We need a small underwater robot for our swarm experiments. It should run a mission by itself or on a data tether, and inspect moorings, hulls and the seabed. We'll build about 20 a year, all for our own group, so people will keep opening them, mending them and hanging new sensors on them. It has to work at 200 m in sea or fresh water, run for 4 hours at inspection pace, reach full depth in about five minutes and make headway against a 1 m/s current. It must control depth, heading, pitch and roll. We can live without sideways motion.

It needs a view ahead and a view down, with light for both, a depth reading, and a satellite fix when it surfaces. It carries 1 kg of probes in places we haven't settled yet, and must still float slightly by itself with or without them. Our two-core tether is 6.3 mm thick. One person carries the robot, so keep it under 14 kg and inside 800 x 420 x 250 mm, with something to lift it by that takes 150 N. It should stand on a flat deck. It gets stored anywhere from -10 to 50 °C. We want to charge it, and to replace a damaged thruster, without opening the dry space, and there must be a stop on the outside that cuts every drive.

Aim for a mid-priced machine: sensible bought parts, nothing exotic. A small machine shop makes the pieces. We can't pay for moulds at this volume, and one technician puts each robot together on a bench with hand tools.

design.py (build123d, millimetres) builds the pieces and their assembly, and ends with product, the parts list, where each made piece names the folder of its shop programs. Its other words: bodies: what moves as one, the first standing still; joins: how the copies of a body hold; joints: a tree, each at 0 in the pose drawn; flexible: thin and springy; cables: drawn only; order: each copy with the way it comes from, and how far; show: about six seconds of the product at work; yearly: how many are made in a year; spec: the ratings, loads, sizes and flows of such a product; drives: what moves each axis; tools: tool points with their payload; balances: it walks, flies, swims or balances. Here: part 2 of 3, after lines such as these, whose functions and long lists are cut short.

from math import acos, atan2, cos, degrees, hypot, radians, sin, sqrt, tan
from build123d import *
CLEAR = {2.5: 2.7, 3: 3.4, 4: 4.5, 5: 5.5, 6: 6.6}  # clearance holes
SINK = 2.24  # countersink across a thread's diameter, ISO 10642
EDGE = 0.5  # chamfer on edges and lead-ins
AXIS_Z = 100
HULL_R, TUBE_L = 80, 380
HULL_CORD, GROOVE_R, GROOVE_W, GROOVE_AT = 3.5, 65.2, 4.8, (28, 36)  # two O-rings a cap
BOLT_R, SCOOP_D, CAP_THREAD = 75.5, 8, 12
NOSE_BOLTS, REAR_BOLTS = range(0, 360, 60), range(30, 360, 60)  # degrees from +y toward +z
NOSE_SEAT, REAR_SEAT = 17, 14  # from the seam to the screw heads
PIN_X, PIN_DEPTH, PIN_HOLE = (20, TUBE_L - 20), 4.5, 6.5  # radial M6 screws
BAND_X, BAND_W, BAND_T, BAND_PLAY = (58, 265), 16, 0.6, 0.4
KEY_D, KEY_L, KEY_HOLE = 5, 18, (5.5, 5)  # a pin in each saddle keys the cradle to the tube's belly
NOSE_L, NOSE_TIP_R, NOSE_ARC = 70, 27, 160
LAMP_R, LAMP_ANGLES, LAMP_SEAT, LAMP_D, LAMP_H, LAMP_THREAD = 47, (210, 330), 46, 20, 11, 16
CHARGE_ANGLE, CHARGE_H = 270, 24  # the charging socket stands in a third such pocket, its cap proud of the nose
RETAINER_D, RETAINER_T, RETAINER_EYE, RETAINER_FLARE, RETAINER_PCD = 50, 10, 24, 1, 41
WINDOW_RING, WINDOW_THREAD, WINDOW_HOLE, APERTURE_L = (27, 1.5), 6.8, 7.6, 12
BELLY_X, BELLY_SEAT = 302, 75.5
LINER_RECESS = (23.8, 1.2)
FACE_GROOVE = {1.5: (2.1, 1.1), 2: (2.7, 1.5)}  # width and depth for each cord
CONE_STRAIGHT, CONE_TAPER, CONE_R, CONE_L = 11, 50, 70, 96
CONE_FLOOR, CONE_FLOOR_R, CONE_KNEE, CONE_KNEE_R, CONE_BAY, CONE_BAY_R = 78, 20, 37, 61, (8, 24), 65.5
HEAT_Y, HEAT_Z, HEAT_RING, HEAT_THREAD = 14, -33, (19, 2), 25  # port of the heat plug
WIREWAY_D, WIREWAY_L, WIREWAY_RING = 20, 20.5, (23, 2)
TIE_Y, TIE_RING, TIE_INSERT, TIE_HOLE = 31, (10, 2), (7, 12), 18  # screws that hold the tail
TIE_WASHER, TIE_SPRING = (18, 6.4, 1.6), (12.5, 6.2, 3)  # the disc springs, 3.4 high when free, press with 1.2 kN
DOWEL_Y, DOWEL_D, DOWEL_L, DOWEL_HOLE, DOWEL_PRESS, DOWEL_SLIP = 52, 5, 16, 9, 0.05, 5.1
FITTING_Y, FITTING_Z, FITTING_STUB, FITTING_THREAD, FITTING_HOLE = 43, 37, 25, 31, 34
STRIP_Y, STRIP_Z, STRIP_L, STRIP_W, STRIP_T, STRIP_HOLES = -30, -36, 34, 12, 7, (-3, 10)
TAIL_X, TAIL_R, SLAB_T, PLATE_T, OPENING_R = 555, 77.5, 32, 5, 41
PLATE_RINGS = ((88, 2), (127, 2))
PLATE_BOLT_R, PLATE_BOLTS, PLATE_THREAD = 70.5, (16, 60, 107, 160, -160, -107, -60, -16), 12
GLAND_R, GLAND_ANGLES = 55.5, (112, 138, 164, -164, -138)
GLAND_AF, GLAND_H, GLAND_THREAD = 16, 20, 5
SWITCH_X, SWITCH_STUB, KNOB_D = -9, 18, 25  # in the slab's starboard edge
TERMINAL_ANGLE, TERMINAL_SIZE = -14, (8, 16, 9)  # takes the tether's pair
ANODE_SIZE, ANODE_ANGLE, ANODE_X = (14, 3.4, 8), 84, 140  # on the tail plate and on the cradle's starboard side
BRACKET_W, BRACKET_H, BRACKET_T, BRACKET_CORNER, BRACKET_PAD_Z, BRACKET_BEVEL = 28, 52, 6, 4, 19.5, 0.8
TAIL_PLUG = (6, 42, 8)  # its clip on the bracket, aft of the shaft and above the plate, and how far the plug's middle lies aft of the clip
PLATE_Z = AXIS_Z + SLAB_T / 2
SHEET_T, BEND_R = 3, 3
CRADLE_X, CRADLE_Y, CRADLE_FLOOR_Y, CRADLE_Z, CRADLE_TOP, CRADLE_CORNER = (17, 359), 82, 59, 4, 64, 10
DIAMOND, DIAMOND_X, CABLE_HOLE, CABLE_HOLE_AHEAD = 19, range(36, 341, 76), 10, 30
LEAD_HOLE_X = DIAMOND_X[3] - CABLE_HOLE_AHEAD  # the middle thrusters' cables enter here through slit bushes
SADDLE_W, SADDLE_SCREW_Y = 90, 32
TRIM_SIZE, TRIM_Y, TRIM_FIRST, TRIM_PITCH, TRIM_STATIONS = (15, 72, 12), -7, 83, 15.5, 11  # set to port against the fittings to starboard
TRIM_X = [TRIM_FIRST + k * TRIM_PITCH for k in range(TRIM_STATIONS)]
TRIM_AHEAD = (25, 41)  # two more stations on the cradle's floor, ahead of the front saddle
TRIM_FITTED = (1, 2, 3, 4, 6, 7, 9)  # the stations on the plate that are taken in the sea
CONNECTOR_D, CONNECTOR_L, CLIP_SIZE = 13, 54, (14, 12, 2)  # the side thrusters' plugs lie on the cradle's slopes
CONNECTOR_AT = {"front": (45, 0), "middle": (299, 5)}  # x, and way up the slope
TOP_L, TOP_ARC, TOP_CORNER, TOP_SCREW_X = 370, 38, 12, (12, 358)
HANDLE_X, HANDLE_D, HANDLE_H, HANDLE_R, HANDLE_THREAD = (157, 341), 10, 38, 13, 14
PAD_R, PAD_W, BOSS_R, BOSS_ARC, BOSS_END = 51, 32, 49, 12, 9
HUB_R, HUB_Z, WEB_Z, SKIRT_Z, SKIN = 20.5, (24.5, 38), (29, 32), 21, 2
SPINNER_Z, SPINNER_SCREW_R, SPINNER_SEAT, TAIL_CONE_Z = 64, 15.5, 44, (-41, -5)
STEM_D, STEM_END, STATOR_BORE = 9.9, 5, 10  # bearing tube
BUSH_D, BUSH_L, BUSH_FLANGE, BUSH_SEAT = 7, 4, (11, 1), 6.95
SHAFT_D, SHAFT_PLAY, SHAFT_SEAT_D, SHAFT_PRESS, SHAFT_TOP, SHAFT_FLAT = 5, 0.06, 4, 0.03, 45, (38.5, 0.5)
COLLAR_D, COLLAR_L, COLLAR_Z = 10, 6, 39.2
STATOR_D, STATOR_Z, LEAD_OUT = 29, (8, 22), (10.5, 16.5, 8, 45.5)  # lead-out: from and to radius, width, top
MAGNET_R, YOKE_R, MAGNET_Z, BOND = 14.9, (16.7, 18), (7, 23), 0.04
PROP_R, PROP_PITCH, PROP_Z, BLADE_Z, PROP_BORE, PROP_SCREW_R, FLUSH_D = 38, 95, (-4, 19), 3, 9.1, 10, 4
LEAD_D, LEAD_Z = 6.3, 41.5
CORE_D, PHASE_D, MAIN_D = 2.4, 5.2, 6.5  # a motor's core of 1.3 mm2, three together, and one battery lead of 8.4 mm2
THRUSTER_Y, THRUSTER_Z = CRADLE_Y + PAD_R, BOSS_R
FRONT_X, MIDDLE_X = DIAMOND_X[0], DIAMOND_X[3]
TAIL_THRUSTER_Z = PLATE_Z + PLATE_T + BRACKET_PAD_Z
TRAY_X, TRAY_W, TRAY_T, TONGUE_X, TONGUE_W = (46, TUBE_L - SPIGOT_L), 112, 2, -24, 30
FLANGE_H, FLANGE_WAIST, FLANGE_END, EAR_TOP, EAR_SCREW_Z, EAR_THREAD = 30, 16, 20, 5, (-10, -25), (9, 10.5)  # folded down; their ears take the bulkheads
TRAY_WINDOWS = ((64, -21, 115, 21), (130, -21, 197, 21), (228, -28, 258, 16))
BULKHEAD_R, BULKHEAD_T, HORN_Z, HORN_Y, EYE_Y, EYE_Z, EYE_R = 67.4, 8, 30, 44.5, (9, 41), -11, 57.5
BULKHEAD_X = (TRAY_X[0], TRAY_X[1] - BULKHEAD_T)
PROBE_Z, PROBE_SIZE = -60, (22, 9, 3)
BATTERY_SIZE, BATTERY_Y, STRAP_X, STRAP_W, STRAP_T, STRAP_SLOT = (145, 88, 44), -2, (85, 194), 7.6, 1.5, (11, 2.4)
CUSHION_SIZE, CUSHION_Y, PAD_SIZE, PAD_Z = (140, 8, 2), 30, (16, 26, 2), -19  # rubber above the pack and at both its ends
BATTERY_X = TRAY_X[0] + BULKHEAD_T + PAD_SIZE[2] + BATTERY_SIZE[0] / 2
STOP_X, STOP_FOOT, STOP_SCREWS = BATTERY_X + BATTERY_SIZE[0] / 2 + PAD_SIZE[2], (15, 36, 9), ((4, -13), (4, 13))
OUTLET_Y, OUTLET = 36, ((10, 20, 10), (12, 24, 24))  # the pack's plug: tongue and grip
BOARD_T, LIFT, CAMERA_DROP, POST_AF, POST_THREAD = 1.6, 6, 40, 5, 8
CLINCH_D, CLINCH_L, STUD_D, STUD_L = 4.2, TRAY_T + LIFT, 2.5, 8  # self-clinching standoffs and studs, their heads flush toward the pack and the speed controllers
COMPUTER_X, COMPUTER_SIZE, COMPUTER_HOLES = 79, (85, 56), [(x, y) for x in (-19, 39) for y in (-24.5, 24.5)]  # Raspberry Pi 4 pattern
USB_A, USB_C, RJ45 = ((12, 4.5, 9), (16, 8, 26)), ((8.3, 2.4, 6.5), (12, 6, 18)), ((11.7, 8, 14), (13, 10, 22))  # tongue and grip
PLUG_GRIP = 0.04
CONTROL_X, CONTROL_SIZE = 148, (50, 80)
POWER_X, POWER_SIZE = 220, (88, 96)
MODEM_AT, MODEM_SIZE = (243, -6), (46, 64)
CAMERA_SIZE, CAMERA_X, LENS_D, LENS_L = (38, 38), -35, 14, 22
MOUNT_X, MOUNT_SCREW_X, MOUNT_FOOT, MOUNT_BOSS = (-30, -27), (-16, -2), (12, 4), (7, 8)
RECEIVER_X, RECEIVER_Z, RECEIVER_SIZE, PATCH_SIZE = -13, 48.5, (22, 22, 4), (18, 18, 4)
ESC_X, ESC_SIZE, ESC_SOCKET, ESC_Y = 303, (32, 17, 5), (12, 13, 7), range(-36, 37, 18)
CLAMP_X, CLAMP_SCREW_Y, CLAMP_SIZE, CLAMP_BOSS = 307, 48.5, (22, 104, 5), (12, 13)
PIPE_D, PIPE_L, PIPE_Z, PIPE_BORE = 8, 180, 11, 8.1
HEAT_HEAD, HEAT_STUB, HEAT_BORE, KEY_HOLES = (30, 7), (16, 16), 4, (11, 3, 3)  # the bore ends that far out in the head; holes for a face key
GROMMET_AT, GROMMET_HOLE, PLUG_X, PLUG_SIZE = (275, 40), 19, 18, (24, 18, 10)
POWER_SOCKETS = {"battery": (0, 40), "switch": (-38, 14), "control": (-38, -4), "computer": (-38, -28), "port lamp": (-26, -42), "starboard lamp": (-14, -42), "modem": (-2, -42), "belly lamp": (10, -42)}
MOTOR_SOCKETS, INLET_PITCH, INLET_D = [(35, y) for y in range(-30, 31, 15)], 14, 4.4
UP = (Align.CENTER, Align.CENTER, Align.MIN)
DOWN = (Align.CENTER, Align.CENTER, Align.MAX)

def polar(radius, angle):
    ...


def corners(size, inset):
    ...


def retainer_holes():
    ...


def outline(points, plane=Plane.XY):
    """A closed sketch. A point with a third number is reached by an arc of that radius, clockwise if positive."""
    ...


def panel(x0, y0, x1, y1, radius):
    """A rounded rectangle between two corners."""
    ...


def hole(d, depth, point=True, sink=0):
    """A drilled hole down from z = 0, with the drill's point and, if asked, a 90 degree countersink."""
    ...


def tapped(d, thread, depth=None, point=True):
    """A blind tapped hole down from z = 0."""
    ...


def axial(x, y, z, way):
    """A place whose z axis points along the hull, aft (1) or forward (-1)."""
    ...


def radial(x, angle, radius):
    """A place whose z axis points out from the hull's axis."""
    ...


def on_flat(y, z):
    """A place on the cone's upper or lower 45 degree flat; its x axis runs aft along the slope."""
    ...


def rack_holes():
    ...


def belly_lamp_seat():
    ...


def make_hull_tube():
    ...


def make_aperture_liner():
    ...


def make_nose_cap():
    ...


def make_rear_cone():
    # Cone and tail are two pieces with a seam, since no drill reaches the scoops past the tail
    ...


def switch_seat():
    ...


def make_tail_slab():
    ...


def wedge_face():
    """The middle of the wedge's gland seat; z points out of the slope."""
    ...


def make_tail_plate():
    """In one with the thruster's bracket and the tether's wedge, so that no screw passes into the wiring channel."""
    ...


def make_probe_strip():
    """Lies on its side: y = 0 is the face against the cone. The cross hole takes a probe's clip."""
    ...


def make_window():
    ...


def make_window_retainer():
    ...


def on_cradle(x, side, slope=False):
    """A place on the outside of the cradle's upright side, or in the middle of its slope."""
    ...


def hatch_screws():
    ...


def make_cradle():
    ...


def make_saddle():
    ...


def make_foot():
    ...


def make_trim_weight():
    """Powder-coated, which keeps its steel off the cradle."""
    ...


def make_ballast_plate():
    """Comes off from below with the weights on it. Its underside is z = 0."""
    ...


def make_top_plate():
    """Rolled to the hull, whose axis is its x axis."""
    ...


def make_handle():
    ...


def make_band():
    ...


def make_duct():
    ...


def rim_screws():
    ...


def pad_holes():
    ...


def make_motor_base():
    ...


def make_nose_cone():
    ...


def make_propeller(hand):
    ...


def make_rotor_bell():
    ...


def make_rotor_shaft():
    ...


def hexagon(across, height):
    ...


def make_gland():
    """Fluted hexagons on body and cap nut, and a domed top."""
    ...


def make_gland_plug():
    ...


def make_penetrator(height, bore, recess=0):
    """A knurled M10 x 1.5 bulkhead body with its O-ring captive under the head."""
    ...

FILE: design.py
def make_relief_valve():
    with BuildPart() as valve:
        add(make_penetrator(14, 4, 10))
        with Locations((0, 0, 9)):  # the sprung poppet, shut on its seat
            Cylinder(4, 4, align=UP)
    return valve.part


def make_pressure_cell():
    with BuildPart() as cell:
        Cylinder(6.95, 4.7, align=UP)
        with Locations((0, 0, 4.7)):
            Cylinder(1.2, 2, align=DOWN, mode=Mode.SUBTRACT)
    return cell.part


def make_vent_plug():
    with BuildPart() as plug:
        revolve(outline([(0, -14), (3, -14), (3, 0), (7, 0), (7, 2), (6, 3), (0, 3)], Plane.XZ), Axis.Z)
        with BuildSketch(Plane.XZ.rotated((0, 0, -25))) as wing:  # finger wing with a lanyard eye
            Polygon((-6, 3), (6, 3), (9, 20), (-9, 20), align=None)
            fillet(wing.vertices().group_by(Axis.Y)[-1], 2.5)
            with Locations((0, 16)):
                SlotOverall(12, 4.5, mode=Mode.SUBTRACT)
        extrude(amount=2.5, both=True)
    return plug.part


def make_screw(d, length, head, head_d=None, head_h=None, cross=False):
    """Socket or cross-recess screws: "cap", "button", "pan", "countersunk" or "set"."""
    r, top = d / 2, {"cap": d, "button": 0.55 * d, "pan": 0.8 * d}.get(head, 0) if head_h is None else head_h
    rim = (head_d or {"countersunk": SINK * d, "button": 1.9 * d, "set": d}.get(head) or {2.2: 4.2, 2.5: 5, 2.9: 5.5, 3: 5.5, 4: 7, 6: 10}[d]) / 2
    heads = {
        "cap": [(r, 0), (rim, 0), (rim, 0.9 * top), (rim - 0.1 * top, top)],
        "button": [(r, 0), (rim, 0), (rim, 0.15 * top), (0.4 * rim, top, -1.3 * rim)],
        "pan": [(r, 0), (rim, 0), (rim, 0.45 * top), (0.55 * rim, top, -rim)],
        "countersunk": [(r, r - rim), (rim, 0)],
        "set": [(r, 0)],
    }
    with BuildPart() as screw:
        revolve(outline([(0, -length), (0.8 * r, -length), (r, 0.2 * r - length), *heads[head], (0, top)], Plane.XZ), Axis.Z)
        with BuildSketch(Plane.XY.offset(top)):
            if cross:
                Rectangle(d, 0.25 * d)
                Rectangle(0.25 * d, d)
            else:
                RegularPolygon({"cap": 0.41, "set": 0.25}.get(head, 0.31) * d, 6, major_radius=False)
        extrude(amount=-0.42 * d, mode=Mode.SUBTRACT)
    return screw.part


def make_o_ring(bore, cord):
    with BuildPart() as ring:
        Torus((bore + cord) / 2, cord / 2)
    return ring.part


def make_sleeve(outside, bore, length):
    """Washers, self-clinching standoffs and dowels, standing on z = 0."""
    with BuildPart() as sleeve:
        Cylinder(outside / 2, length, align=UP)
        if bore:
            Cylinder(bore / 2, length, align=UP, mode=Mode.SUBTRACT)
        else:
            chamfer(sleeve.edges().filter_by(GeomType.CIRCLE), EDGE)
    return sleeve.part


def make_insert(d, length):
    with BuildPart() as insert:
        Cylinder(d / 2 + EDGE, length, align=DOWN)
        Cylinder(d / 2, length, align=DOWN, mode=Mode.SUBTRACT)
    return insert.part


def make_camera_standoff():
    with BuildPart() as standoff:
        add(hexagon(POST_AF, CAMERA_DROP))
        with Locations((0, 0, 0), (0, 0, CAMERA_DROP - POST_THREAD)):
            Cylinder(STUD_D / 2, POST_THREAD, align=UP, mode=Mode.SUBTRACT)
    return standoff.part


def make_stud():
    """Its flush head is z = 0."""
    with BuildPart() as stud:
        Cylinder(STUD_D / 2, STUD_L, align=UP)
        chamfer(stud.edges().group_by(Axis.Z)[-1], 0.3)
    return stud.part


def make_cable_tie(across, high, corner):
    """Closed round two motor cables that lie side by side along z."""
    with BuildPart() as tie:
        with BuildSketch():
            RectangleRounded(across + 2, high + 2, corner + 1)
            RectangleRounded(across, high, corner, mode=Mode.SUBTRACT)
        extrude(amount=1.25, both=True)
        with Locations((across / 5, -high / 2 - 2.2)):
            Box(4.5, 3.6, 4.5)
    return tie.part


def make_switch():
    with BuildPart() as switch:
        Cylinder(5, SWITCH_STUB, align=DOWN)
        add(hexagon(17, 5))
        with BuildSketch(Plane.XY.offset(5)):
            Circle(KNOB_D / 2)
            with PolarLocations(KNOB_D / 2 + 1.5, 8):
                Circle(3, mode=Mode.SUBTRACT)
        extrude(amount=14)
    return switch.part


def make_lamp():
    """Potted in an M10 body with its O-ring captive under the head, and turned by a face key."""
    with BuildPart() as lamp:
        Cylinder(LAMP_D / 2, LAMP_H, align=UP)
        chamfer(lamp.edges().group_by(Axis.Z)[-1], 1)
        with Locations((0, 0, LAMP_H)):
            Cylinder(7, 1, align=DOWN, mode=Mode.SUBTRACT)
            with PolarLocations(LAMP_D / 2, 2):
                Box(5, 3, 3, align=DOWN, mode=Mode.SUBTRACT)
        Cylinder(5, LAMP_THREAD, align=DOWN)
    return lamp.part


def make_charging_socket():
    """The same body under a fluted screw cap."""
    with BuildPart() as socket:
        Cylinder(LAMP_D / 2, CHARGE_H, align=UP)
        chamfer(socket.edges().group_by(Axis.Z)[-1], 1)
        with Locations((0, 0, LAMP_H)):
            with PolarLocations(LAMP_D / 2 + EDGE, 12):
                Cylinder(1.3, CHARGE_H, align=UP, mode=Mode.SUBTRACT)
        Cylinder(5, LAMP_THREAD, align=DOWN)
    return socket.part


def make_connector():
    """Mated, along z. The locking sleeve is on the hull's half, and the thruster's half is slim enough to pass a cable hole."""
    end, sleeve_r, plug_r = CONNECTOR_L / 2, CONNECTOR_D / 2, CABLE_HOLE / 2 - 0.3
    with BuildPart() as connector:
        section = [(0, -end), (3.8, -end), (plug_r, 8 - end), (plug_r, -9), (sleeve_r - 1, -9), (sleeve_r, -8), (sleeve_r, end - 12), (3.8, end), (0, end)]
        revolve(outline(section, Plane.XZ), Axis.Z)
    return connector.part


def make_clip():
    """On its adhesive foot; the connector lies along x."""
    length, _, foot = CLIP_SIZE
    with BuildPart() as clip:
        Box(*CLIP_SIZE, align=UP)
        with BuildSketch(Plane.YZ):
            with Locations((0, foot + CONNECTOR_D / 2)):
                Circle(CONNECTOR_D / 2 + 1.2)
                Circle(CONNECTOR_D / 2, mode=Mode.SUBTRACT)
                Rectangle(CONNECTOR_D - 2, CONNECTOR_D, align=(Align.CENTER, Align.MIN), mode=Mode.SUBTRACT)
        extrude(amount=length / 2, both=True)
    return clip.part


def make_tether_terminal():
    width, length, height = TERMINAL_SIZE
    with BuildPart() as terminal:
        Box(*TERMINAL_SIZE, align=UP)
        with Locations((-width / 4, 0, height), (width / 4, 0, height)):  # levers
            Box(width / 3, length - 4, 1.2, align=UP)
    return terminal.part


# ---------------------------------------------------------------- motor
def make_stator():
    """Nine wound and coated teeth, with the potted lead-out that takes the cable."""
    back, front = STATOR_Z
    lead_in, lead_out, lead_w, lead_top = LEAD_OUT
    with BuildPart() as stator:
        with BuildSketch(Plane.XY.offset(back)):
            Circle(STATOR_D / 2)
            Circle(STATOR_D / 2 - 1.2, mode=Mode.SUBTRACT)
            with PolarLocations(STATOR_D / 2, 9, start_angle=20):
                Rectangle(4, 2, mode=Mode.SUBTRACT)
        extrude(amount=front - back)
        with BuildSketch(Plane.XY.offset(back - 2)):
            with PolarLocations(10.2, 9):
                Rectangle(6.6, 4.8)
        extrude(amount=front - back + 4)
        with Locations((0, 0, back)):
            Cylinder(7.5, HUB_Z[0] - back, align=UP)
        Cylinder(STATOR_BORE / 2, lead_top, align=UP, mode=Mode.SUBTRACT)
        lead = [(lead_in, front + 1), (lead_in + 2.5, front + 1), (lead_out, HUB_Z[0] + 1), (lead_out, lead_top), (lead_in, lead_top)]
        extrude(outline(lead, Plane.XZ), lead_w / 2, both=True)
        Cylinder(lead_out, 3 * lead_top, mode=Mode.INTERSECT)
    return stator.part


def make_magnet_ring():
    """Twelve magnets in a steel ring that closes their flux, coated with epoxy against the water."""
    with BuildPart() as ring:
        with BuildSketch(Plane.XY.offset(MAGNET_Z[0])):
            Circle(YOKE_R[1])
            Circle(YOKE_R[0], mode=Mode.SUBTRACT)
            with PolarLocations(MAGNET_R + 1, 12):
                Rectangle(2, 6.4)
        extrude(amount=MAGNET_Z[1] - MAGNET_Z[0])
    return ring.part


def make_bush():
    with BuildPart() as bush:
        Cylinder(BUSH_D / 2, BUSH_L, align=DOWN)
        Cylinder(BUSH_FLANGE[0] / 2, BUSH_FLANGE[1], align=UP)
        Cylinder(SHAFT_D / 2, 3 * BUSH_L, mode=Mode.SUBTRACT)
    return bush.part


def make_collar():
    with BuildPart() as collar:
        add(make_sleeve(COLLAR_D, SHAFT_D, COLLAR_L))
        with Locations(Pos(0, 0, COLLAR_L / 2) * Rot(0, -90, 0)):
            Cylinder(1.5, COLLAR_D, align=UP, mode=Mode.SUBTRACT)
    return collar.part


# ---------------------------------------------------------------- electronics tray
def moved(x0, y0, places):
    return [(x0 + x, y0 + y) for x, y in places]


def tray_seats():
    """Holes of the self-clinching standoffs and studs as {diameter: places}; each lies 6 or more from edges and bends, and is left sharp."""
    boards = moved(CONTROL_X, 0, corners(CONTROL_SIZE, 4)) + moved(POWER_X, 0, corners(POWER_SIZE, 4)) + moved(*MODEM_AT, corners(MODEM_SIZE, 4))
    return {CLINCH_D: boards + moved(COMPUTER_X, 0, COMPUTER_HOLES), STUD_D: moved(BELLY_X, 0, corners(CAMERA_SIZE, 3))}


def tray_threads():
    """M3, for the controller clamp."""
    return [(CLAMP_X, -CLAMP_SCREW_Y), (CLAMP_X, CLAMP_SCREW_Y)]


def tray_holes():
    """Clearance holes for the battery stop and the camera mount."""
    return moved(STOP_X, 0, STOP_SCREWS) + [(x, 0) for x in MOUNT_SCREW_X]


def ear_screws():
    """Places on the outside of the flanges, with heights from the tray's top face."""
    return [Plane((x + BULKHEAD_T / 2, side * TRAY_W / 2, z), x_dir=(1, 0, 0), z_dir=(0, side, 0)).location for x in BULKHEAD_X for side in (-1, 1) for z in EAR_SCREW_Z]


def flange_outline(bend_end):
    """(x, depth below the tray's top face) from the front of the bend round to its back; the bend ends at that depth."""
    (front, back), ramp = TRAY_X, FLANGE_H - FLANGE_WAIST
    half = [(BULKHEAD_T, bend_end), (BULKHEAD_T, EAR_TOP), (0, EAR_TOP), (0, FLANGE_H), (FLANGE_END, FLANGE_H), (FLANGE_END + ramp, FLANGE_WAIST)]
    return [*[(front + x, depth) for x, depth in half], *[(back - x, depth) for x, depth in reversed(half)]]


def strap_slots():
    return [(x, BATTERY_Y + side * (BATTERY_SIZE[1] + STRAP_T) / 2) for x in STRAP_X for side in (-1, 1)]


def make_tray():
    """A channel, its top face at z = 0, with a tongue for the front camera."""
    front, back, half = TRAY_X[0] + BULKHEAD_T, TRAY_X[1] - BULKHEAD_T, TRAY_W / 2
    with BuildPart() as tray:
        for inset, mode in ((0, Mode.ADD), (TRAY_T, Mode.SUBTRACT)):
            with BuildSketch(Plane.YZ.offset(front)) as section:
                with Locations((0, -inset)):
                    Rectangle(TRAY_W - 2 * inset, EAR_TOP, align=(Align.CENTER, Align.MAX))
                fillet(section.vertices().group_by(Axis.Y)[-1], 2 * TRAY_T - inset)
            extrude(amount=back - front, mode=mode)
        for y in (half, TRAY_T - half):
            extrude(outline([(x, -depth) for x, depth in flange_outline(2 * TRAY_T)], Plane.XZ.offset(-y)), TRAY_T, dir=(0, -1, 0))
        with BuildSketch():
            add(panel(TONGUE_X, -TONGUE_W / 2, front + 2 * SHEET_T, TONGUE_W / 2, SHEET_T))
        extrude(amount=-TRAY_T)
        with BuildSketch():
            for window in TRAY_WINDOWS:
                add(panel(*window, 5))
            for d, places in (*tray_seats().items(), (3, tray_threads()), (CLEAR[3], tray_holes()), (GROMMET_HOLE, [GROMMET_AT])):
                with Locations(*places):
                    Circle(d / 2)
            with Locations(*strap_slots()):
                SlotOverall(*STRAP_SLOT)
        extrude(amount=-TRAY_T, mode=Mode.SUBTRACT)
        with Locations(*ear_screws()):
            add(hole(CLEAR[3], TRAY_T, point=False, sink=3 * SINK), mode=Mode.SUBTRACT)
    return tray.part


def make_grommet(across, sheet, wall, lips=2):
    """Its first lip lies under z = 0, and a second on the far side of the sheet."""
    r = across / 2
    with BuildPart() as grommet:
        Cylinder(r, sheet, align=UP)
        with Locations(*[(0, 0, z) for z in (-1.5, sheet)[:lips]]):
            Cylinder(r + 1.5, 1.5, align=UP)
        Cylinder(r - wall, 3 * across, mode=Mode.SUBTRACT)
    return grommet.part


def bulkhead_outline():
    """It fits between the tray's ears; the horns stand above them."""
    on_rim = lambda z, radius=BULKHEAD_R: (sqrt(radius**2 - z**2), z)
    top, bottom, inner = EDGE - EAR_TOP, -FLANGE_H - EDGE, TRAY_W / 2 - TRAY_T
    half = [on_rim(bottom), (inner, bottom), (inner, top), on_rim(top), on_rim(HORN_Z), (inner, HORN_Z), (HORN_Y, HORN_Z / 2), (HORN_Y, -TRAY_T)]
    port = [(-y, z) for y, z in reversed(half)]
    return [(*half[0], -BULKHEAD_R), *half[1:4], (*half[4], -BULKHEAD_R), *half[5:], *port[:4], (*port[4], -BULKHEAD_R), *port[5:]]


def bulkhead_eye(side):
    inner, outer = EYE_Y
    low = lambda y: -sqrt(EYE_R**2 - y**2)
    return [(side * inner, EYE_Z), (side * outer, EYE_Z), (side * outer, low(outer)), (side * inner, low(inner), side * EYE_R)]


def bulkhead_threads():
    return [Plane((side * (TRAY_W / 2 - TRAY_T), z, BULKHEAD_T / 2), z_dir=(side, 0, 0)).location for side in (-1, 1) for z in EAR_SCREW_Z]


def make_bulkhead():
    with BuildPart() as bulkhead:
        extrude(outline(bulkhead_outline()), BULKHEAD_T, dir=(0, 0, 1))
        with BuildSketch():
            for side in (-1, 1):
                add(outline(bulkhead_eye(side)))
            for d, places in ((CLEAR[3], rack_holes()), (3, [(0, PROBE_Z)])):
                with Locations(*places):
                    Circle(d / 2)
        extrude(amount=BULKHEAD_T, both=True, mode=Mode.SUBTRACT)
        with Locations(*bulkhead_threads()):
            add(tapped(3, *EAR_THREAD), mode=Mode.SUBTRACT)
    return bulkhead.part


def make_battery_stop():
    """Hangs under the tray, which is z = 0; its face x = 0 meets the pack's rear pad."""
    length, _, foot = STOP_FOOT
    depth = PAD_SIZE[1] / 2 - PAD_Z - TRAY_T
    with BuildPart() as stop:
        Box(*STOP_FOOT, align=(Align.MIN, Align.CENTER, Align.MAX))
        extrude(outline([(0, -foot), (length, -foot), (4, -depth), (0, -depth)], Plane.XZ), PAD_SIZE[0] / 2, both=True)
        with Locations(*STOP_SCREWS):
            Cylinder(1.2, foot, align=DOWN, mode=Mode.SUBTRACT)
    return stop.part


def make_camera_mount():
    """Its tower holds the satellite receiver under the nose's crown, ahead of the top plate and far from the battery."""
    front, back = MOUNT_X
    width, high = MOUNT_FOOT
    length = RECEIVER_SIZE[0]
    with BuildPart() as mount:
        with BuildSketch(Plane.YZ.offset(front)):
            RectangleRounded(*CAMERA_SIZE, 3)
            Rectangle(2 * width, RECEIVER_Z - 2, align=(Align.CENTER, Align.MIN))
            with Locations((0, 10.5)):
                SlotOverall(16, 9, mode=Mode.SUBTRACT)
        extrude(amount=back - front)
        with Locations((back, 0, 0)):
            Box(MOUNT_SCREW_X[1] + 6 - back, 2 * width, high, align=(Align.MIN, Align.CENTER, Align.MIN))
        with Locations((back, 0, RECEIVER_Z)):
            Box(RECEIVER_X + length / 2 - back, 2 * width, 3, align=(Align.MIN, Align.CENTER, Align.MAX))
        cheek = [(back, high), (MOUNT_SCREW_X[1] - 6, high), (back + 6, 20), (back + 6, RECEIVER_Z - 14), (RECEIVER_X + 6, RECEIVER_Z - 3), (back, RECEIVER_Z - 3)]
        for y in (width - 1, 1 - width):
            extrude(outline(cheek, Plane.XZ.offset(y)), 1, both=True)
        with Locations(*[axial(CAMERA_X, y, z, -1) for y, z in corners(CAMERA_SIZE, 3)]):
            Cylinder(2.7, front - CAMERA_X, align=DOWN)
            Cylinder(0.85, back - CAMERA_X, align=DOWN, mode=Mode.SUBTRACT)
        with Locations(*[(x, 0) for x in MOUNT_SCREW_X]):
            Cylinder(MOUNT_BOSS[0] / 2, MOUNT_BOSS[1], align=UP)
            Cylinder(1.2, MOUNT_BOSS[1], align=UP, mode=Mode.SUBTRACT)
    return mount.part


def clamp_outline():
    """Across the hull; y = 0 is the face that bears on the speed controllers."""
    (_, width, thickness), (top, height) = CLAMP_SIZE, CLAMP_BOSS
    root = top / 2 + 2 * (height - thickness)
    return [(-width / 2, 0), (width / 2, 0), (width / 2, thickness), (HEAT_Y + root, thickness), (HEAT_Y + top / 2, height), (HEAT_Y - top / 2, height), (HEAT_Y - root, thickness), (-width / 2, thickness)]


def clamp_screws():
    return [Plane((x, CLAMP_SIZE[2], 0), z_dir=(0, 1, 0)).location for x in (-CLAMP_SCREW_Y, CLAMP_SCREW_Y)]


def make_controller_clamp():
    """Presses the speed controllers onto the tray and gathers their heat for the pipe, which lies in paste in its bore."""
    with BuildPart() as clamp:
        extrude(outline(clamp_outline()), CLAMP_SIZE[0] / 2, both=True)
        with Locations((HEAT_Y, PIPE_Z - ESC_SIZE[2], CLAMP_SIZE[0] / 2)):
            add(hole(PIPE_BORE, CLAMP_SIZE[0], sink=PIPE_BORE + 4 * EDGE), mode=Mode.SUBTRACT)
        with Locations(*clamp_screws()):
            Cylinder(CLEAR[3] / 2, CLAMP_SIZE[2], align=DOWN, mode=Mode.SUBTRACT)
    return clamp.part


def heat_plug_outline():
    """(radius, z) from the stub's end to the wet face; the head bears on the cone at z = 0."""
    (head_d, head_h), (stub_d, stub_l) = HEAT_HEAD, HEAT_STUB
    stub = [(stub_d / 2 - 1, -stub_l), (stub_d / 2, 1 - stub_l), (stub_d / 2, -3), (stub_d / 2 - 1.1, -3), (stub_d / 2 - 1.1, 0)]
    return [*stub, (head_d / 2, 0), (head_d / 2, head_h - 1), (head_d / 2 - 1, head_h)]


def make_heat_plug():
    """Screwed through the cone from the water side; the heat pipe ends in its head."""
    radius, d, depth = KEY_HOLES
    with BuildPart() as plug:
        bore = [(0, HEAT_HEAD[1]), (0, HEAT_BORE), (PIPE_BORE / 2, HEAT_BORE), (PIPE_BORE / 2, -HEAT_STUB[1] + EDGE), (PIPE_BORE / 2 + EDGE, -HEAT_STUB[1])]
        revolve(outline([*heat_plug_outline(), *bore], Plane.XZ), Axis.Z)
        with Locations((-radius, 0, HEAT_HEAD[1]), (radius, 0, HEAT_HEAD[1])):
            add(hole(d, depth), mode=Mode.SUBTRACT)
    return plug.part


def make_heat_pipe():
    """In the cone's coordinates: level from the clamp, then down at 45 degrees into the heat plug."""
    end = (on_flat(HEAT_Y, HEAT_Z) * Pos(0, 0, HEAT_BORE - EDGE)).position
    drop = PIPE_Z - end.Z
    knee = Vector(end.X - drop, HEAT_Y, PIPE_Z)
    start = knee - Vector(PIPE_L + 1 - drop * sqrt(2), 0, 0)
    with BuildPart() as pipe:
        with BuildLine() as path:
            FilletPolyline(start, knee, end, radius=3 * PIPE_D)
        with BuildSketch(Plane(start, z_dir=(1, 0, 0))):
            Circle(PIPE_D / 2)
        sweep(path=path.line)
    return pipe.part


def make_board(size, holes, hole_d, parts=()):
    """A circuit board; parts are the blocks (x, y, length, width, height) on a bought one."""
    with BuildPart() as board:
        with BuildSketch():
            RectangleRounded(*size, 3)
            with Locations(*holes):
                Circle(hole_d / 2, mode=Mode.SUBTRACT)
        extrude(amount=BOARD_T)
        for x, y, *block in parts:
            with Locations((x, y, BOARD_T)):
                Box(*block, align=UP)
    return board.part


def make_power_board():
    with BuildPart() as board:
        add(make_board(POWER_SIZE, corners(POWER_SIZE, 4), 3.2))
        with Locations(POWER_SOCKETS["battery"]), GridLocations(INLET_PITCH, 0, 2, 1):  # the battery's leads are soldered in here
            Cylinder(INLET_D / 2, BOARD_T, align=UP, mode=Mode.SUBTRACT)
    return board.part


def make_control_board():
    return make_board(CONTROL_SIZE, corners(CONTROL_SIZE, 4), 3.2)


def computer_sockets():
    """Mouths of the network, two USB and power sockets, each with its plug's sizes; z points out."""
    ahead = lambda y, z: axial(-COMPUTER_SIZE[0] / 2 - 2, y, BOARD_T + z, -1)
    power = Plane((31, COMPUTER_SIZE[1] / 2 + EDGE, BOARD_T + 1.6), x_dir=(1, 0, 0), z_dir=(0, 1, 0)).location
    return [(ahead(-18, 6.5), RJ45), (ahead(1, 4), USB_A), (ahead(19, 4), USB_A), (power, USB_C)]


def make_computer():
    ports = [(-34, -18, 21, 16, 13.5), (-36, 1, 17, 14, 16), (-36, 19, 17, 14, 16), (31, 24.5, 9, 8, 3.2)]
    with BuildPart() as computer:
        add(make_board(COMPUTER_SIZE, COMPUTER_HOLES, 2.7, [*ports, (10, -24.5, 51, 5, 8.5), *[(12, y, 26, 1.5, 12) for y in range(-12, 13, 4)], (12, 0, 26, 26, 4)]))
        for place, ((width, height, depth), _) in computer_sockets():
            with Locations(place):
                Box(width - PLUG_GRIP, height - PLUG_GRIP, depth, align=DOWN, mode=Mode.SUBTRACT)
    return computer.part


def make_plug(tongue, grip):
    """Its socket's mouth is z = 0."""
    with BuildPart() as plug:
        Box(*grip, align=UP)
        fillet(plug.edges().filter_by(Axis.Z), 1.5)
        Box(*tongue, align=DOWN)
    return plug.part


def make_modem():
    return make_board(MODEM_SIZE, corners(MODEM_SIZE, 4), 3.2, [(0, -3, 20, 40, 7), (0, 25, 16, 14, 12), (18, 0, 8, 16, 10), (-18, -12, 8, 11, 10)])


def make_camera():
    with BuildPart() as camera:
        add(make_board(CAMERA_SIZE, corners(CAMERA_SIZE, 3), 2.7, [(0, 0, 17, 17, 6)]))
        Cylinder(LENS_D / 2, LENS_L, align=UP)
        with Locations((0, 10.5)):  # socket
            Box(10, 5, 4, align=DOWN)
    return camera.part


def make_receiver():
    """Receiver and compass under a patch antenna. Afloat, the crown of the nose above it is dry."""
    with BuildPart() as receiver:
        Box(*RECEIVER_SIZE, align=UP)
        with Locations((0, 0, RECEIVER_SIZE[2])):
            Box(*PATCH_SIZE, align=UP)
        fillet(receiver.edges().filter_by(Axis.Z), 2)
    return receiver.part


def make_speed_controller():
    with BuildPart() as controller:
        Box(*ESC_SIZE, align=UP)
        fillet(controller.edges().filter_by(Axis.X), 1.2)
        with Locations((ESC_SIZE[0] / 2, 0)):  # keyed three-pole socket of the motor's lead
            Box(*ESC_SOCKET, align=(Align.MIN, Align.CENTER, Align.MIN))
    return controller.part


def make_leak_probe():
    with BuildPart() as probe:
        Box(*PROBE_SIZE, align=UP)
        Cylinder(CLEAR[3] / 2, PROBE_SIZE[2], align=UP, mode=Mode.SUBTRACT)
    return probe.part


def make_nose_plug():
    with BuildPart() as plug:
        Box(*PLUG_SIZE, align=DOWN)
        fillet(plug.edges().filter_by(Axis.X), 1)
        with Locations((-4, 0, -PLUG_SIZE[2])):  # latch
            Box(12, 4, 2.5, align=DOWN)
    return plug.part


def make_rubber(size):
    with BuildPart() as rubber:
        with BuildSketch():
            RectangleRounded(*size[:2], 3)
        extrude(amount=size[2])
    return rubber.part


def make_battery_cushion():
    return make_rubber(CUSHION_SIZE)


def make_battery_pad():
    return make_rubber(PAD_SIZE)


def battery_outlet():
    return axial(BATTERY_SIZE[0] / 2, OUTLET_Y, -BATTERY_SIZE[2] / 2, 1)


def make_battery():
    with BuildPart() as battery:
        Box(*BATTERY_SIZE, align=DOWN)
        fillet(battery.edges().filter_by(Axis.X), 10)
        with Locations(battery_outlet()):
            Box(*OUTLET[0], align=DOWN, mode=Mode.SUBTRACT)
    return battery.part


def make_battery_strap():
    _, width, height = BATTERY_SIZE
    with BuildPart() as strap:
        for grow, mode in ((STRAP_T, Mode.ADD), (0, Mode.SUBTRACT)):
            with BuildSketch(Plane.YZ) as loop:
                with Locations((0, grow)):
                    Rectangle(width + 2 * grow, height + CUSHION_SIZE[2] + TRAY_T + 2 * grow, align=(Align.CENTER, Align.MAX))
                fillet(loop.vertices().group_by(Axis.Y)[0], 10 + grow)
            extrude(amount=STRAP_W / 2, both=True, mode=mode)
        with Locations((0, width / 2 + 4, -18)):
            Box(STRAP_W + 4, 7, 10)
    return strap.part


# ---------------------------------------------------------------- places
HULL = Pos(0, 0, AXIS_Z)
CONE = Pos(TUBE_L, 0, AXIS_Z)
SLAB = Pos(TAIL_X, 0, PLATE_Z)
DECK = SLAB * Pos(0, 0, PLATE_T)
CRADLE = Pos(0, 0, CRADLE_Z)
STRIP = CONE * on_flat(STRIP_Y, STRIP_Z)

DEPTH_PORT, VENT_PORT, RELIEF_PORT = (CONE * on_flat(y, z) for y, z in ((-FITTING_Y, FITTING_Z), (FITTING_Y, FITTING_Z), (FITTING_Y, -FITTING_Z)))
HEAT_PORT = CONE * on_flat(HEAT_Y, HEAT_Z)
SWITCH = SLAB * switch_seat()
WINDOWS = [HULL * axial(RETAINER_T - NOSE_L, 0, 0, -1), HULL * radial(BELLY_X, 270, BELLY_SEAT)]
GLANDS = [*[DECK * Rot(0, 0, a) * Pos(GLAND_R, 0) * Rot(0, 0, 30) for a in GLAND_ANGLES], SLAB * wedge_face()]
THRUSTERS = {
    "front port": Plane((FRONT_X, -THRUSTER_Y, THRUSTER_Z), x_dir=(0, 1, 0), z_dir=(0, 0, 1)),
    "front starboard": Plane((FRONT_X, THRUSTER_Y, THRUSTER_Z), x_dir=(0, -1, 0), z_dir=(0, 0, 1)),
    "middle starboard": Plane((MIDDLE_X, THRUSTER_Y, THRUSTER_Z), x_dir=(0, -1, 0), z_dir=(-1, 0, 0)),
    "middle port": Plane((MIDDLE_X, -THRUSTER_Y, THRUSTER_Z), x_dir=(0, 1, 0), z_dir=(-1, 0, 0)),
    "tail": Plane((TAIL_X, 0, TAIL_THRUSTER_Z), x_dir=(0, -1, 0), z_dir=(0, 0, 1)),
}
PODS = [plane.location for plane in THRUSTERS.values()]
FLIP = Rot(180, 0, 0)
UNDER_TRAY = Pos(0, 0, AXIS_Z - TRAY_T)
FAR_FACE = Pos(0, 0, -TRAY_T)  # from a post's foot to the other side of the tray
LAMPS = [*[HULL * axial(-LAMP_SEAT, *polar(LAMP_R, a), -1) for a in LAMP_ANGLES], CONE * belly_lamp_seat()]
CHARGE_PORT = HULL * axial(-LAMP_SEAT, *polar(LAMP_R, CHARGE_ANGLE), -1)
ANODES = [DECK * Pos(*polar(PLATE_BOLT_R, ANODE_ANGLE)), CRADLE * on_cradle(ANODE_X, 1)]
CLIPS = [CRADLE * on_cradle(x, side, True) * Pos(0, -side * up, -SHEET_T) * FLIP for x, up in CONNECTOR_AT.values() for side in (-1, 1)]
TAIL_CLIP = DECK * Plane((TAIL_PLUG[0], -PAD_R - BRACKET_T, TAIL_PLUG[1]), x_dir=(-1, 0, 0), z_dir=(0, -1, 0)).location
BALLAST = CRADLE * Pos(0, 0, -SHEET_T)
WEIGHTS = [*[CRADLE * Pos(x, TRIM_Y) for x in TRIM_AHEAD], *[BALLAST * Pos(TRIM_X[k], TRIM_Y) for k in TRIM_FITTED]]
BATTERY = UNDER_TRAY * Pos(BATTERY_X, BATTERY_Y, -CUSHION_SIZE[2])
COMPUTER = HULL * Pos(COMPUTER_X, 0, LIFT)
SOCKETS = [COMPUTER * place for place, _ in computer_sockets()]
CLAMP = HULL * axial(CLAMP_X, 0, ESC_SIZE[2], 1)
CAMERAS = [HULL * Plane((CAMERA_X, 0, 0), x_dir=(0, -1, 0), z_dir=(-1, 0, 0)).location, UNDER_TRAY * Pos(BELLY_X, 0, -CAMERA_DROP) * FLIP]
BOARD_POSTS = [*[HULL * Pos(x0 + x, y) for x0, size in ((CONTROL_X, CONTROL_SIZE), (POWER_X, POWER_SIZE)) for x, y in corners(size, 4)], *[UNDER_TRAY * Pos(x, y) * FLIP for x, y in moved(*MODEM_AT, corners(MODEM_SIZE, 4))]]
COMPUTER_POSTS = [HULL * Pos(COMPUTER_X + x, y) for x, y in COMPUTER_HOLES]
CAMERA_POSTS = [UNDER_TRAY * Pos(BELLY_X + x, y) * FLIP for x, y in corners(CAMERA_SIZE, 3)]
TIE_PLACES = [CONE * axial(CONE_FLOOR, y, 0, -1) for y in (-TIE_Y, TIE_Y)]
BUNDLES = [Plane((483, side * 68, 132), x_dir=(1, 0, -1), z_dir=(2, -side, 2)).location for side in (-1, 1)]  # where a tie binds each pair of motor cables
TIE_HIGH = SHEET_T + CLIP_SIZE[2] + (CONNECTOR_D + LEAD_D) / 2 + 0.2  # another ties the pair down on the cradle's slope
HANDS = (1, -1, 1, -1, 1)  # paired propellers turn against each other


def squeezed(ring):
    """Depth of a face O-ring's middle under the face that its groove is cut in."""
    return Pos(0, 0, -FACE_GROOVE[ring[1]][1] / 2)


if __name__ == "__main__":
    duct, motor_base, nose_cone, bell, shaft = make_duct(), make_motor_base(), make_nose_cone(), make_rotor_bell(), make_rotor_shaft()
    right_propeller, left_propeller = make_propeller(1), make_propeller(-1)
    stator, magnet_ring, bush, collar, insert = make_stator(), make_magnet_ring(), make_bush(), make_collar(), make_insert(3, 6)
    window, retainer, camera, lamp, gland = make_window(), make_window_retainer(), make_camera(), make_lamp(), make_gland()
    band, saddle, foot, trim_weight, bulkhead, grommet = make_band(), make_saddle(), make_foot(), make_trim_weight(), make_bulkhead(), make_grommet(CABLE_HOLE, SHEET_T, 0.8, lips=1)
    strap, controller, dowel, washer = make_battery_strap(), make_speed_controller(), make_sleeve(DOWEL_D, 0, DOWEL_L), make_sleeve(*TIE_WASHER)
    tie_spring, tie_insert, key, anode = make_sleeve(*TIE_SPRING), make_insert(6, TIE_INSERT[1]), make_sleeve(KEY_D, 0, KEY_L), make_sleeve(*ANODE_SIZE)
    connector, clip, cushion, battery_pad, usb_plug = make_connector(), make_clip(), make_battery_cushion(), make_battery_pad(), make_plug(*USB_A)
    hull_ring, window_ring, tie_ring = make_o_ring(130, HULL_CORD), make_o_ring(*WINDOW_RING), make_o_ring(*TIE_RING)
    board_post, computer_post, camera_post, stud = make_sleeve(CLINCH_D, 3, CLINCH_L), make_sleeve(CLINCH_D, 2.5, CLINCH_L), make_camera_standoff(), make_stud()
    bundle_tie, cradle_tie = make_cable_tie(2 * LEAD_D + 1, LEAD_D + 0.4, 3), make_cable_tie(DIAMOND - CLEAR[3] + 1, TIE_HIGH, 0.5)
    cap_m3x8, cap_m3x12, cap_m3x16, cap_m4x25, cap_m6x16, cap_m6x35 = (make_screw(*size, "cap") for size in ((3, 8), (3, 12), (3, 16), (4, 25), (6, 16), (6, 35)))
    button_m3x6, button_m3x8, button_m3x10, button_m3x14, button_m5x16 = (make_screw(*size, "button") for size in ((3, 6), (3, 8), (3, 10), (3, 14), (5, 16)))
    sunk_m3x6, sunk_m3x10, sunk_m3x12, sunk_m3x16, sunk_m4x10, sunk_m4x16 = (make_screw(*size, "countersunk") for size in ((3, 6), (3, 10), (3, 12), (3, 16), (4, 10), (4, 16)))
    set_m3x3, set_m6x16 = make_screw(3, 3, "set"), make_screw(6, 16, "set")
    pan_m2_5x6, pan_st2_2, pan_st2_9, pan_st2_9x9 = (make_screw(*size, "pan", cross=True) for size in ((2.5, 6), (2.2, 6.5), (2.9, 13), (2.9, 9.5)))
    rim_screw = make_screw(2.9, 9.5, "countersunk", head_d=5.5, cross=True)

    assembly = Compound(children=[
        HULL * make_hull_tube(),  # Hull tube-1
        HULL * make_nose_cap(),  # Nose cap-1
        CONE * make_rear_cone(),  # Rear cone-1
        *[HULL * axial(x, 0, 0, 1) * hull_ring for at in GROOVE_AT for x in (at + GROOVE_W / 2, TUBE_L - at - GROOVE_W / 2)],  # Hull O-ring
        *[HULL * axial(-NOSE_SEAT, *polar(BOLT_R, a), -1) * cap_m4x25 for a in NOSE_BOLTS],  # Nose screw
        *[CONE * axial(REAR_SEAT, *polar(BOLT_R, a), 1) * cap_m4x25 for a in REAR_BOLTS],  # Cone screw
        *[HULL * radial(x, a, HULL_R - EDGE) * set_m6x16 for x in PIN_X for a in (0, 180)],  # Radial screw
        WINDOWS[1] * Pos(0, 0, -LINER_RECESS[1]) * make_aperture_liner(),  # Aperture liner-1
        *[place * squeezed(WINDOW_RING) * window_ring for place in WINDOWS],  # Window O-ring
        *[place * window for place in WINDOWS],  # Window
        *[place * retainer for place in WINDOWS],  # Window retainer
        *[place * Pos(x, y, RETAINER_T) * sunk_m3x16 for place in WINDOWS for x, y in retainer_holes()],  # Retainer screw
        *[place * lamp for place in LAMPS],  # Lamp
        CHARGE_PORT * make_charging_socket(),  # Charging socket-1
        DEPTH_PORT * make_penetrator(13, 4, 14),  # Depth gauge-1
        DEPTH_PORT * Pos(0, 0, 8) * make_pressure_cell(),  # Pressure cell-1
        VENT_PORT * make_penetrator(10, 6),  # Vent-1
        VENT_PORT * Pos(0, 0, 10) * make_vent_plug(),  # Vent plug-1
        RELIEF_PORT * make_relief_valve(),  # Relief valve-1
        HEAT_PORT * squeezed(HEAT_RING) * make_o_ring(*HEAT_RING),  # Heat plug O-ring-1
        HEAT_PORT * make_heat_plug(),  # Heat plug-1
        CONE * make_heat_pipe(),  # Heat pipe-1
        STRIP * Rot(90, 0, 0) * make_probe_strip(),  # Probe strip-1
        *[STRIP * Pos(x, 0, STRIP_T) * sunk_m3x16 for x in STRIP_HOLES],  # Strip screw

        SLAB * make_tail_slab(),  # Tail slab-1
        CONE * axial(CONE_L, 0, 0, 1) * squeezed(WIREWAY_RING) * make_o_ring(*WIREWAY_RING),  # Wireway O-ring-1
        *[CONE * axial(CONE_L, y, 0, 1) * squeezed(TIE_RING) * tie_ring for y in (-TIE_Y, TIE_Y)],  # Tail screw O-ring
        *[CONE * axial(CONE_L - DOWEL_L / 2, y, 0, 1) * dowel for y in (-DOWEL_Y, DOWEL_Y)],  # Dowel
        *[place * washer for place in TIE_PLACES],  # Tail washer
        *[place * Pos(0, 0, TIE_WASHER[2]) * tie_spring for place in TIE_PLACES],  # Tail spring
        *[place * Pos(0, 0, TIE_WASHER[2] + TIE_SPRING[2]) * cap_m6x35 for place in TIE_PLACES],  # Tail screw
        *[CONE * axial(CONE_L, y, 0, -1) * tie_insert for y in (-TIE_Y, TIE_Y)],  # Tail insert
        SLAB * Rot(0, 0, TERMINAL_ANGLE) * Pos(GLAND_R, 0) * FLIP * make_tether_terminal(),  # Tether terminal-1
        SLAB * squeezed(PLATE_RINGS[0]) * make_o_ring(*PLATE_RINGS[0]),  # Inner plate O-ring-1
        SLAB * squeezed(PLATE_RINGS[1]) * make_o_ring(*PLATE_RINGS[1]),  # Outer plate O-ring-1
        SLAB * make_tail_plate(),  # Tail plate-1
        *[DECK * Pos(*polar(PLATE_BOLT_R, a)) * sunk_m4x16 for a in PLATE_BOLTS],  # Plate screw
        *[place * gland for place in GLANDS],  # Gland
        GLANDS[-1] * Pos(0, 0, GLAND_H) * make_gland_plug(),  # Gland plug-1
        SWITCH * make_switch(),  # Main switch-1
        *[place * anode for place in ANODES],  # Anode
        *[place * Pos(0, 0, ANODE_SIZE[2]) * cap_m3x12 for place in ANODES],  # Anode screw

        CRADLE * make_cradle(),  # Cradle-1
        *[CRADLE * Pos(x, 0, SHEET_T) * Rot(90, 90, 0) * saddle for x in BAND_X],  # Saddle
        *[CRADLE * Pos(x, y) * FLIP * sunk_m3x12 for x in BAND_X for y in (-SADDLE_SCREW_Y, SADDLE_SCREW_Y)],  # Saddle screw
        *[CRADLE * Pos(x, 0, SHEET_T) * key for x in BAND_X],  # Saddle pin
        BALLAST * make_ballast_plate(),  # Ballast plate-1
        *[BALLAST * Pos(x, y) * FLIP * sunk_m3x6 for x, y in hatch_screws()],  # Ballast screw
        *[place * Pos(0, 0, SHEET_T) * trim_weight for place in WEIGHTS],  # Trim weight
        *[place * FLIP * sunk_m4x10 for place in WEIGHTS],  # Weight screw
        *[CRADLE * on_cradle(LEAD_HOLE_X, side) * Pos(0, 0, -SHEET_T) * grommet for side in (-1, 1)],  # Grommet
        *[place * clip for place in (*CLIPS, TAIL_CLIP)],  # Connector clip
        *[place * axial(0, 0, CLIP_SIZE[2] + CONNECTOR_D / 2, 1) * connector for place in (*CLIPS, TAIL_CLIP * Pos(-TAIL_PLUG[2], 0))],  # Thruster connector
        *[HULL * Pos(x, 0) * band for x in BAND_X],  # Band
        *[Pos(x, 0) * foot for x in BAND_X],  # Foot
        *[CRADLE * on_cradle(DIAMOND_X[-1], side, True) * Rot(-90, 90, 0) * Pos(0, TIE_HIGH / 2) * cradle_tie for side in (-1, 1)],  # Cradle tie
        *[place * bundle_tie for place in BUNDLES],  # Cable tie
        HULL * make_top_plate(),  # Top plate-1
        HULL * Pos(HANDLE_X[0], 0, HULL_R + SHEET_T) * make_handle(),  # Handle-1
        *[HULL * radial(x, 90, HULL_R - 0.15) * FLIP * button_m5x16 for x in HANDLE_X],  # Handle screw
        *[HULL * radial(x, 90, HULL_R + SHEET_T) * cap_m6x16 for x in TOP_SCREW_X],  # Top screw

        *[pod * duct for pod in PODS],  # Duct
        *[pod * place * insert for pod in PODS for place in pad_holes()],  # Pad insert
        *[pod * motor_base for pod in PODS],  # Motor base
        *[pod * place * rim_screw for pod in PODS for place in rim_screws()],  # Rim screw
        *[pod * stator for pod in PODS],  # Stator
        *[pod * place * bush for pod in PODS for place in (Pos(0, 0, HUB_Z[1]), Pos(0, 0, STEM_END) * FLIP)],  # Sleeve bearing
        *[pod * bell for pod in PODS],  # Rotor bell
        *[pod * magnet_ring for pod in PODS],  # Magnet ring
        *[pod * shaft for pod in PODS],  # Rotor shaft
        *[pod * Pos(0, 0, COLLAR_Z) * collar for pod in PODS],  # Shaft collar
        *[pod * Pos(-COLLAR_D / 2, 0, COLLAR_Z + COLLAR_L / 2) * Rot(0, -90, 0) * set_m3x3 for pod in PODS],  # Collar screw
        *[pod * right_propeller for pod, hand in zip(PODS, HANDS) if hand > 0],  # Right propeller
        *[pod * left_propeller for pod, hand in zip(PODS, HANDS) if hand < 0],  # Left propeller
        *[pod * Pos(x, 0, PROP_Z[0]) * FLIP * button_m3x8 for pod in PODS for x in (-PROP_SCREW_R, PROP_SCREW_R)],  # Propeller screw
        *[pod * nose_cone for pod in PODS],  # Nose cone
        *[pod * Pos(0, y, SPINNER_SEAT) * pan_st2_9 for pod in PODS for y in (-SPINNER_SCREW_R, SPINNER_SCREW_R)],  # Nose cone screw
        *[pod * place * Pos(0, 0, SHEET_T) * cap_m3x8 for pod in PODS for place in pad_holes()],  # Pad screw

        *[HULL * axial(x, 0, 0, 1) * bulkhead for x in BULKHEAD_X],  # Bulkhead
        *[HULL * axial(BULKHEAD_X[1], y, z, -1) * cap_m3x16 for y, z in rack_holes()],  # Rack screw
        HULL * axial(BULKHEAD_X[1], 0, PROBE_Z, -1) * make_leak_probe(),  # Leak probe-1
        HULL * axial(BULKHEAD_X[1] - PROBE_SIZE[2], 0, PROBE_Z, -1) * button_m3x10,  # Probe screw-1
        HULL * make_tray(),  # Tray-1
        *[HULL * place * sunk_m3x10 for place in ear_screws()],  # Tray screw
        UNDER_TRAY * Pos(*GROMMET_AT) * make_grommet(GROMMET_HOLE, TRAY_T, 2),  # Tray grommet-1
        UNDER_TRAY * Pos(PLUG_X, 0) * make_nose_plug(),  # Nose plug-1
        *[BATTERY * Pos(0, y) * cushion for y in (-CUSHION_Y, CUSHION_Y)],  # Battery cushion
        *[HULL * axial(BATTERY_X + way * BATTERY_SIZE[0] / 2, 0, PAD_Z, way) * battery_pad for way in (-1, 1)],  # Battery pad
        UNDER_TRAY * Pos(STOP_X, 0) * make_battery_stop(),  # Battery stop-1
        *[HULL * Pos(STOP_X + x, y) * pan_st2_9x9 for x, y in STOP_SCREWS],  # Stop screw
        BATTERY * make_battery(),  # Battery-1
        BATTERY * battery_outlet() * make_plug(*OUTLET),  # Battery plug-1
        *[HULL * Pos(x, BATTERY_Y) * strap for x in STRAP_X],  # Battery strap
        *[place * FAR_FACE * board_post for place in BOARD_POSTS],  # Board standoff
        HULL * Pos(CONTROL_X, 0, LIFT) * make_control_board(),  # Control board-1
        HULL * Pos(POWER_X, 0, LIFT) * make_power_board(),  # Power board-1
        UNDER_TRAY * Pos(*MODEM_AT, -LIFT) * Rot(0, 180, 0) * make_modem(),  # Tether modem-1
        *[place * Pos(0, 0, LIFT + BOARD_T) * button_m3x6 for place in BOARD_POSTS],  # Board screw
        *[place * FAR_FACE * computer_post for place in COMPUTER_POSTS],  # Computer standoff
        COMPUTER * make_computer(),  # Computer-1
        SOCKETS[0] * make_plug(*RJ45),  # Network plug-1
        *[place * usb_plug for place in SOCKETS[1:3]],  # Camera plug
        SOCKETS[3] * make_plug(*USB_C),  # Computer plug-1
        *[place * Pos(0, 0, LIFT + BOARD_T) * pan_m2_5x6 for place in COMPUTER_POSTS],  # Computer screw
        *[HULL * Pos(ESC_X, y) * controller for y in ESC_Y],  # Speed controller
        CLAMP * make_controller_clamp(),  # Controller clamp-1
        *[CLAMP * place * button_m3x14 for place in clamp_screws()],  # Clamp screw
        HULL * Pos(RECEIVER_X, 0, RECEIVER_Z) * make_receiver(),  # Satellite receiver-1
        HULL * make_camera_mount(),  # Camera mount-1
        *[UNDER_TRAY * Pos(x, 0) * FLIP * pan_st2_9x9 for x in MOUNT_SCREW_X],  # Mount screw
        *[place * FAR_FACE * stud for place in CAMERA_POSTS],  # Camera stud
        *[place * camera_post for place in CAMERA_POSTS],  # Camera standoff
        *[place * camera for place in CAMERAS],  # Camera
        *[CAMERAS[0] * Pos(x, y, BOARD_T) * pan_st2_2 for x, y in corners(CAMERA_SIZE, 3)],  # Front camera screw
        *[place * Pos(0, 0, CAMERA_DROP + BOARD_T) * pan_m2_5x6 for place in CAMERA_POSTS],  # Belly camera screw
    ])


# ---------------------------------------------------------------- wiring
def cable(d, *corners, finish="black rubber", core=None):
    """A cable through its corners, each rounded to a little over three diameters: its own, or those of its loose cores."""
    points = [Vector(corner) for corner in corners]
    ways = [(b - a).normalized() for a, b in zip(points, points[1:])]
    through = [(points[0], ways[0])]
    for point, before, after in zip(points[1:], ways, ways[1:]):
        reach = max(3.15 * (core or d) * tan(radians(before.get_angle(after)) / 2), 1)
        through += [(point - before * reach, before), (point + after * reach, after)]
    through.append((points[-1], ways[-1]))
    return {"d": d, "finish": finish, "through": [["hull", list(point), list(way)] for point, way in through]}


def inside(d, *corners, **kind):
    """The same, with heights from the hull's axis."""
    return cable(d, *[(x, y, z + AXIS_Z) for x, y, z in corners], **kind)


def pair(d, apart, *corners):
    """A red and a black lead, each that far from the way between them."""
    return [inside(d, *[Vector(corner) + Vector(apart) * k for corner in corners], finish=finish) for k, finish in ((-1, "red plastic"), (1, "black plastic"))]


def nose_wiring():
    """Lamps and charging socket end in one plug; their loops let the nose come 100 out before it is unplugged."""
    start, front, z, turn, back = LAMP_THREAD - LAMP_SEAT, PLUG_X - PLUG_SIZE[0] / 2, -TRAY_T - PLUG_SIZE[2] / 2, 28, -8
    lamp_y, lamp_z = polar(LAMP_R, LAMP_ANGLES[1])
    lamps = [[(start, side * lamp_y, lamp_z), (turn, side * lamp_y, lamp_z), (turn, side * 22, lamp_z), (back, side * 22, -20), (back, side * 7, z), (front, side * 7, z)] for side in (-1, 1)]
    charge = [(start, 0, -LAMP_R), (turn, 0, -LAMP_R), (turn, 0, -30), (back, 0, -30), (back, 0, z), (front, 0, z)]
    return [*[lead for way in lamps for lead in pair(1.3, (0, 0, 1.5), *way)], *pair(2, (0, 2, 0), *charge)]


def jumper(d, start, end, high, finish):
    """Up from one socket, over at that height, and down into another."""
    return inside(d, start, (*start[:2], high), (*end[:2], high), end, finish=finish)


def gland_at(angle, z, radius=GLAND_R):
    x, y = polar(radius, angle)
    return TAIL_X + x, y, z


def channel(angles, z):
    return [gland_at(angle, z) for angle in angles]


def motor_cables():
    """From each stator to its gland; the side ones are plugged together in the cradle and climb the cone in pairs, the tail's is plugged on its bracket."""
    root, top, lead_z, lead_x = THRUSTER_Y - LEAD_OUT[1], PLATE_Z + PLATE_T, THRUSTER_Z + LEAD_Z, MIDDLE_X - LEAD_Z
    on_axis = lambda clip, ahead: tuple((clip * Pos(ahead, 0, CLIP_SIZE[2] + CONNECTOR_D / 2)).position)
    tied = lambda side, *reaches: [tuple((BUNDLES[1] * Pos(side * (LEAD_D + EDGE) / 2, 0, reach)).position) for reach in reaches]
    first, second, end = CLIPS[1], CLIPS[3], CONNECTOR_L / 2
    front = [(FRONT_X, root, lead_z), (FRONT_X, 96, lead_z), (-4, 88, 80), on_axis(first, -56), on_axis(first, -end)], [on_axis(first, end), on_axis(first, 60), (200, 62.5, 16.5), (350, 62.5, 16.5), (416, 87, 76), *tied(1, -32, 0, 14)]
    middle = [(lead_x, root, THRUSTER_Z), (lead_x, 110, THRUSTER_Z), (237.5, 68.5, THRUSTER_Z), on_axis(second, -38), on_axis(second, -end)], [on_axis(second, end), on_axis(second, 50), (413, 80, 83), *tied(-1, -28, 0, 12)]
    port = lambda corners: [(a, -b, c) for a, b, c in corners]
    down = lambda k, high: [gland_at(GLAND_ANGLES[k], high), gland_at(GLAND_ANGLES[k], top)]
    tail_z = TAIL_THRUSTER_Z + LEAD_Z
    return [
        *[cable(LEAD_D, *way) for half in (front[0], middle[0]) for way in (half, port(half))],
        cable(LEAD_D, *port(front[1]), (501, -47, 172), (502, 8, 169), *down(1, 165)),
        cable(LEAD_D, *front[1], (500, 68, 164), *down(0, 164)),
        cable(LEAD_D, *middle[1], *down(2, 176)),
        cable(LEAD_D, *port(middle[1]), *down(3, 173)),
        cable(LEAD_D, (TAIL_X, -LEAD_OUT[1], tail_z), (TAIL_X, -42, tail_z), (TAIL_X + 62, -38, 201), on_axis(TAIL_CLIP, -57), on_axis(TAIL_CLIP, -TAIL_PLUG[2] - end)),
        cable(LEAD_D, on_axis(TAIL_CLIP, end - TAIL_PLUG[2]), on_axis(TAIL_CLIP, 32), *down(4, top + TAIL_PLUG[1])),
    ]


def phase_leads():
    """Three loose cores of 1.3 mm2 from each gland through the channel and the wireway; they get their plug once they are through."""
    top, socket = SLAB_T / 2 + PLATE_T, ESC_X + ESC_SIZE[0] / 2 + ESC_SOCKET[0]
    far, outer, inner, port_inner, port_outer = GLAND_ANGLES
    runs = [
        (port_outer, [gland_at(port_outer, -4.5), (503, -19, -4.5), (499.5, -3.2, -4.5)], (-3.2, -4.5)),
        (port_inner, [gland_at(port_inner, 6), (499, -5.2, 1.7)], (-5.2, 1.7)),
        (inner, [gland_at(inner, 9), (500, 0, 5.6)], (0, 5.6)),
        (outer, [gland_at(outer, 1.7), (503, 20, 1.7), (499.5, 5.2, 1.7)], (5.2, 1.7)),
        (far, [gland_at(far, -4.5), gland_at(outer, -4.5), (503, 19, -4.5), (499.5, 3.2, -4.5)], (3.2, -4.5)),
    ]
    level = ESC_SOCKET[2] / 2
    return [inside(PHASE_D, gland_at(angle, top), *run, (412, *lane), (352, y, level), (socket, y, level), finish="blue plastic", core=CORE_D) for (angle, run, lane), y in zip(runs, ESC_Y)]
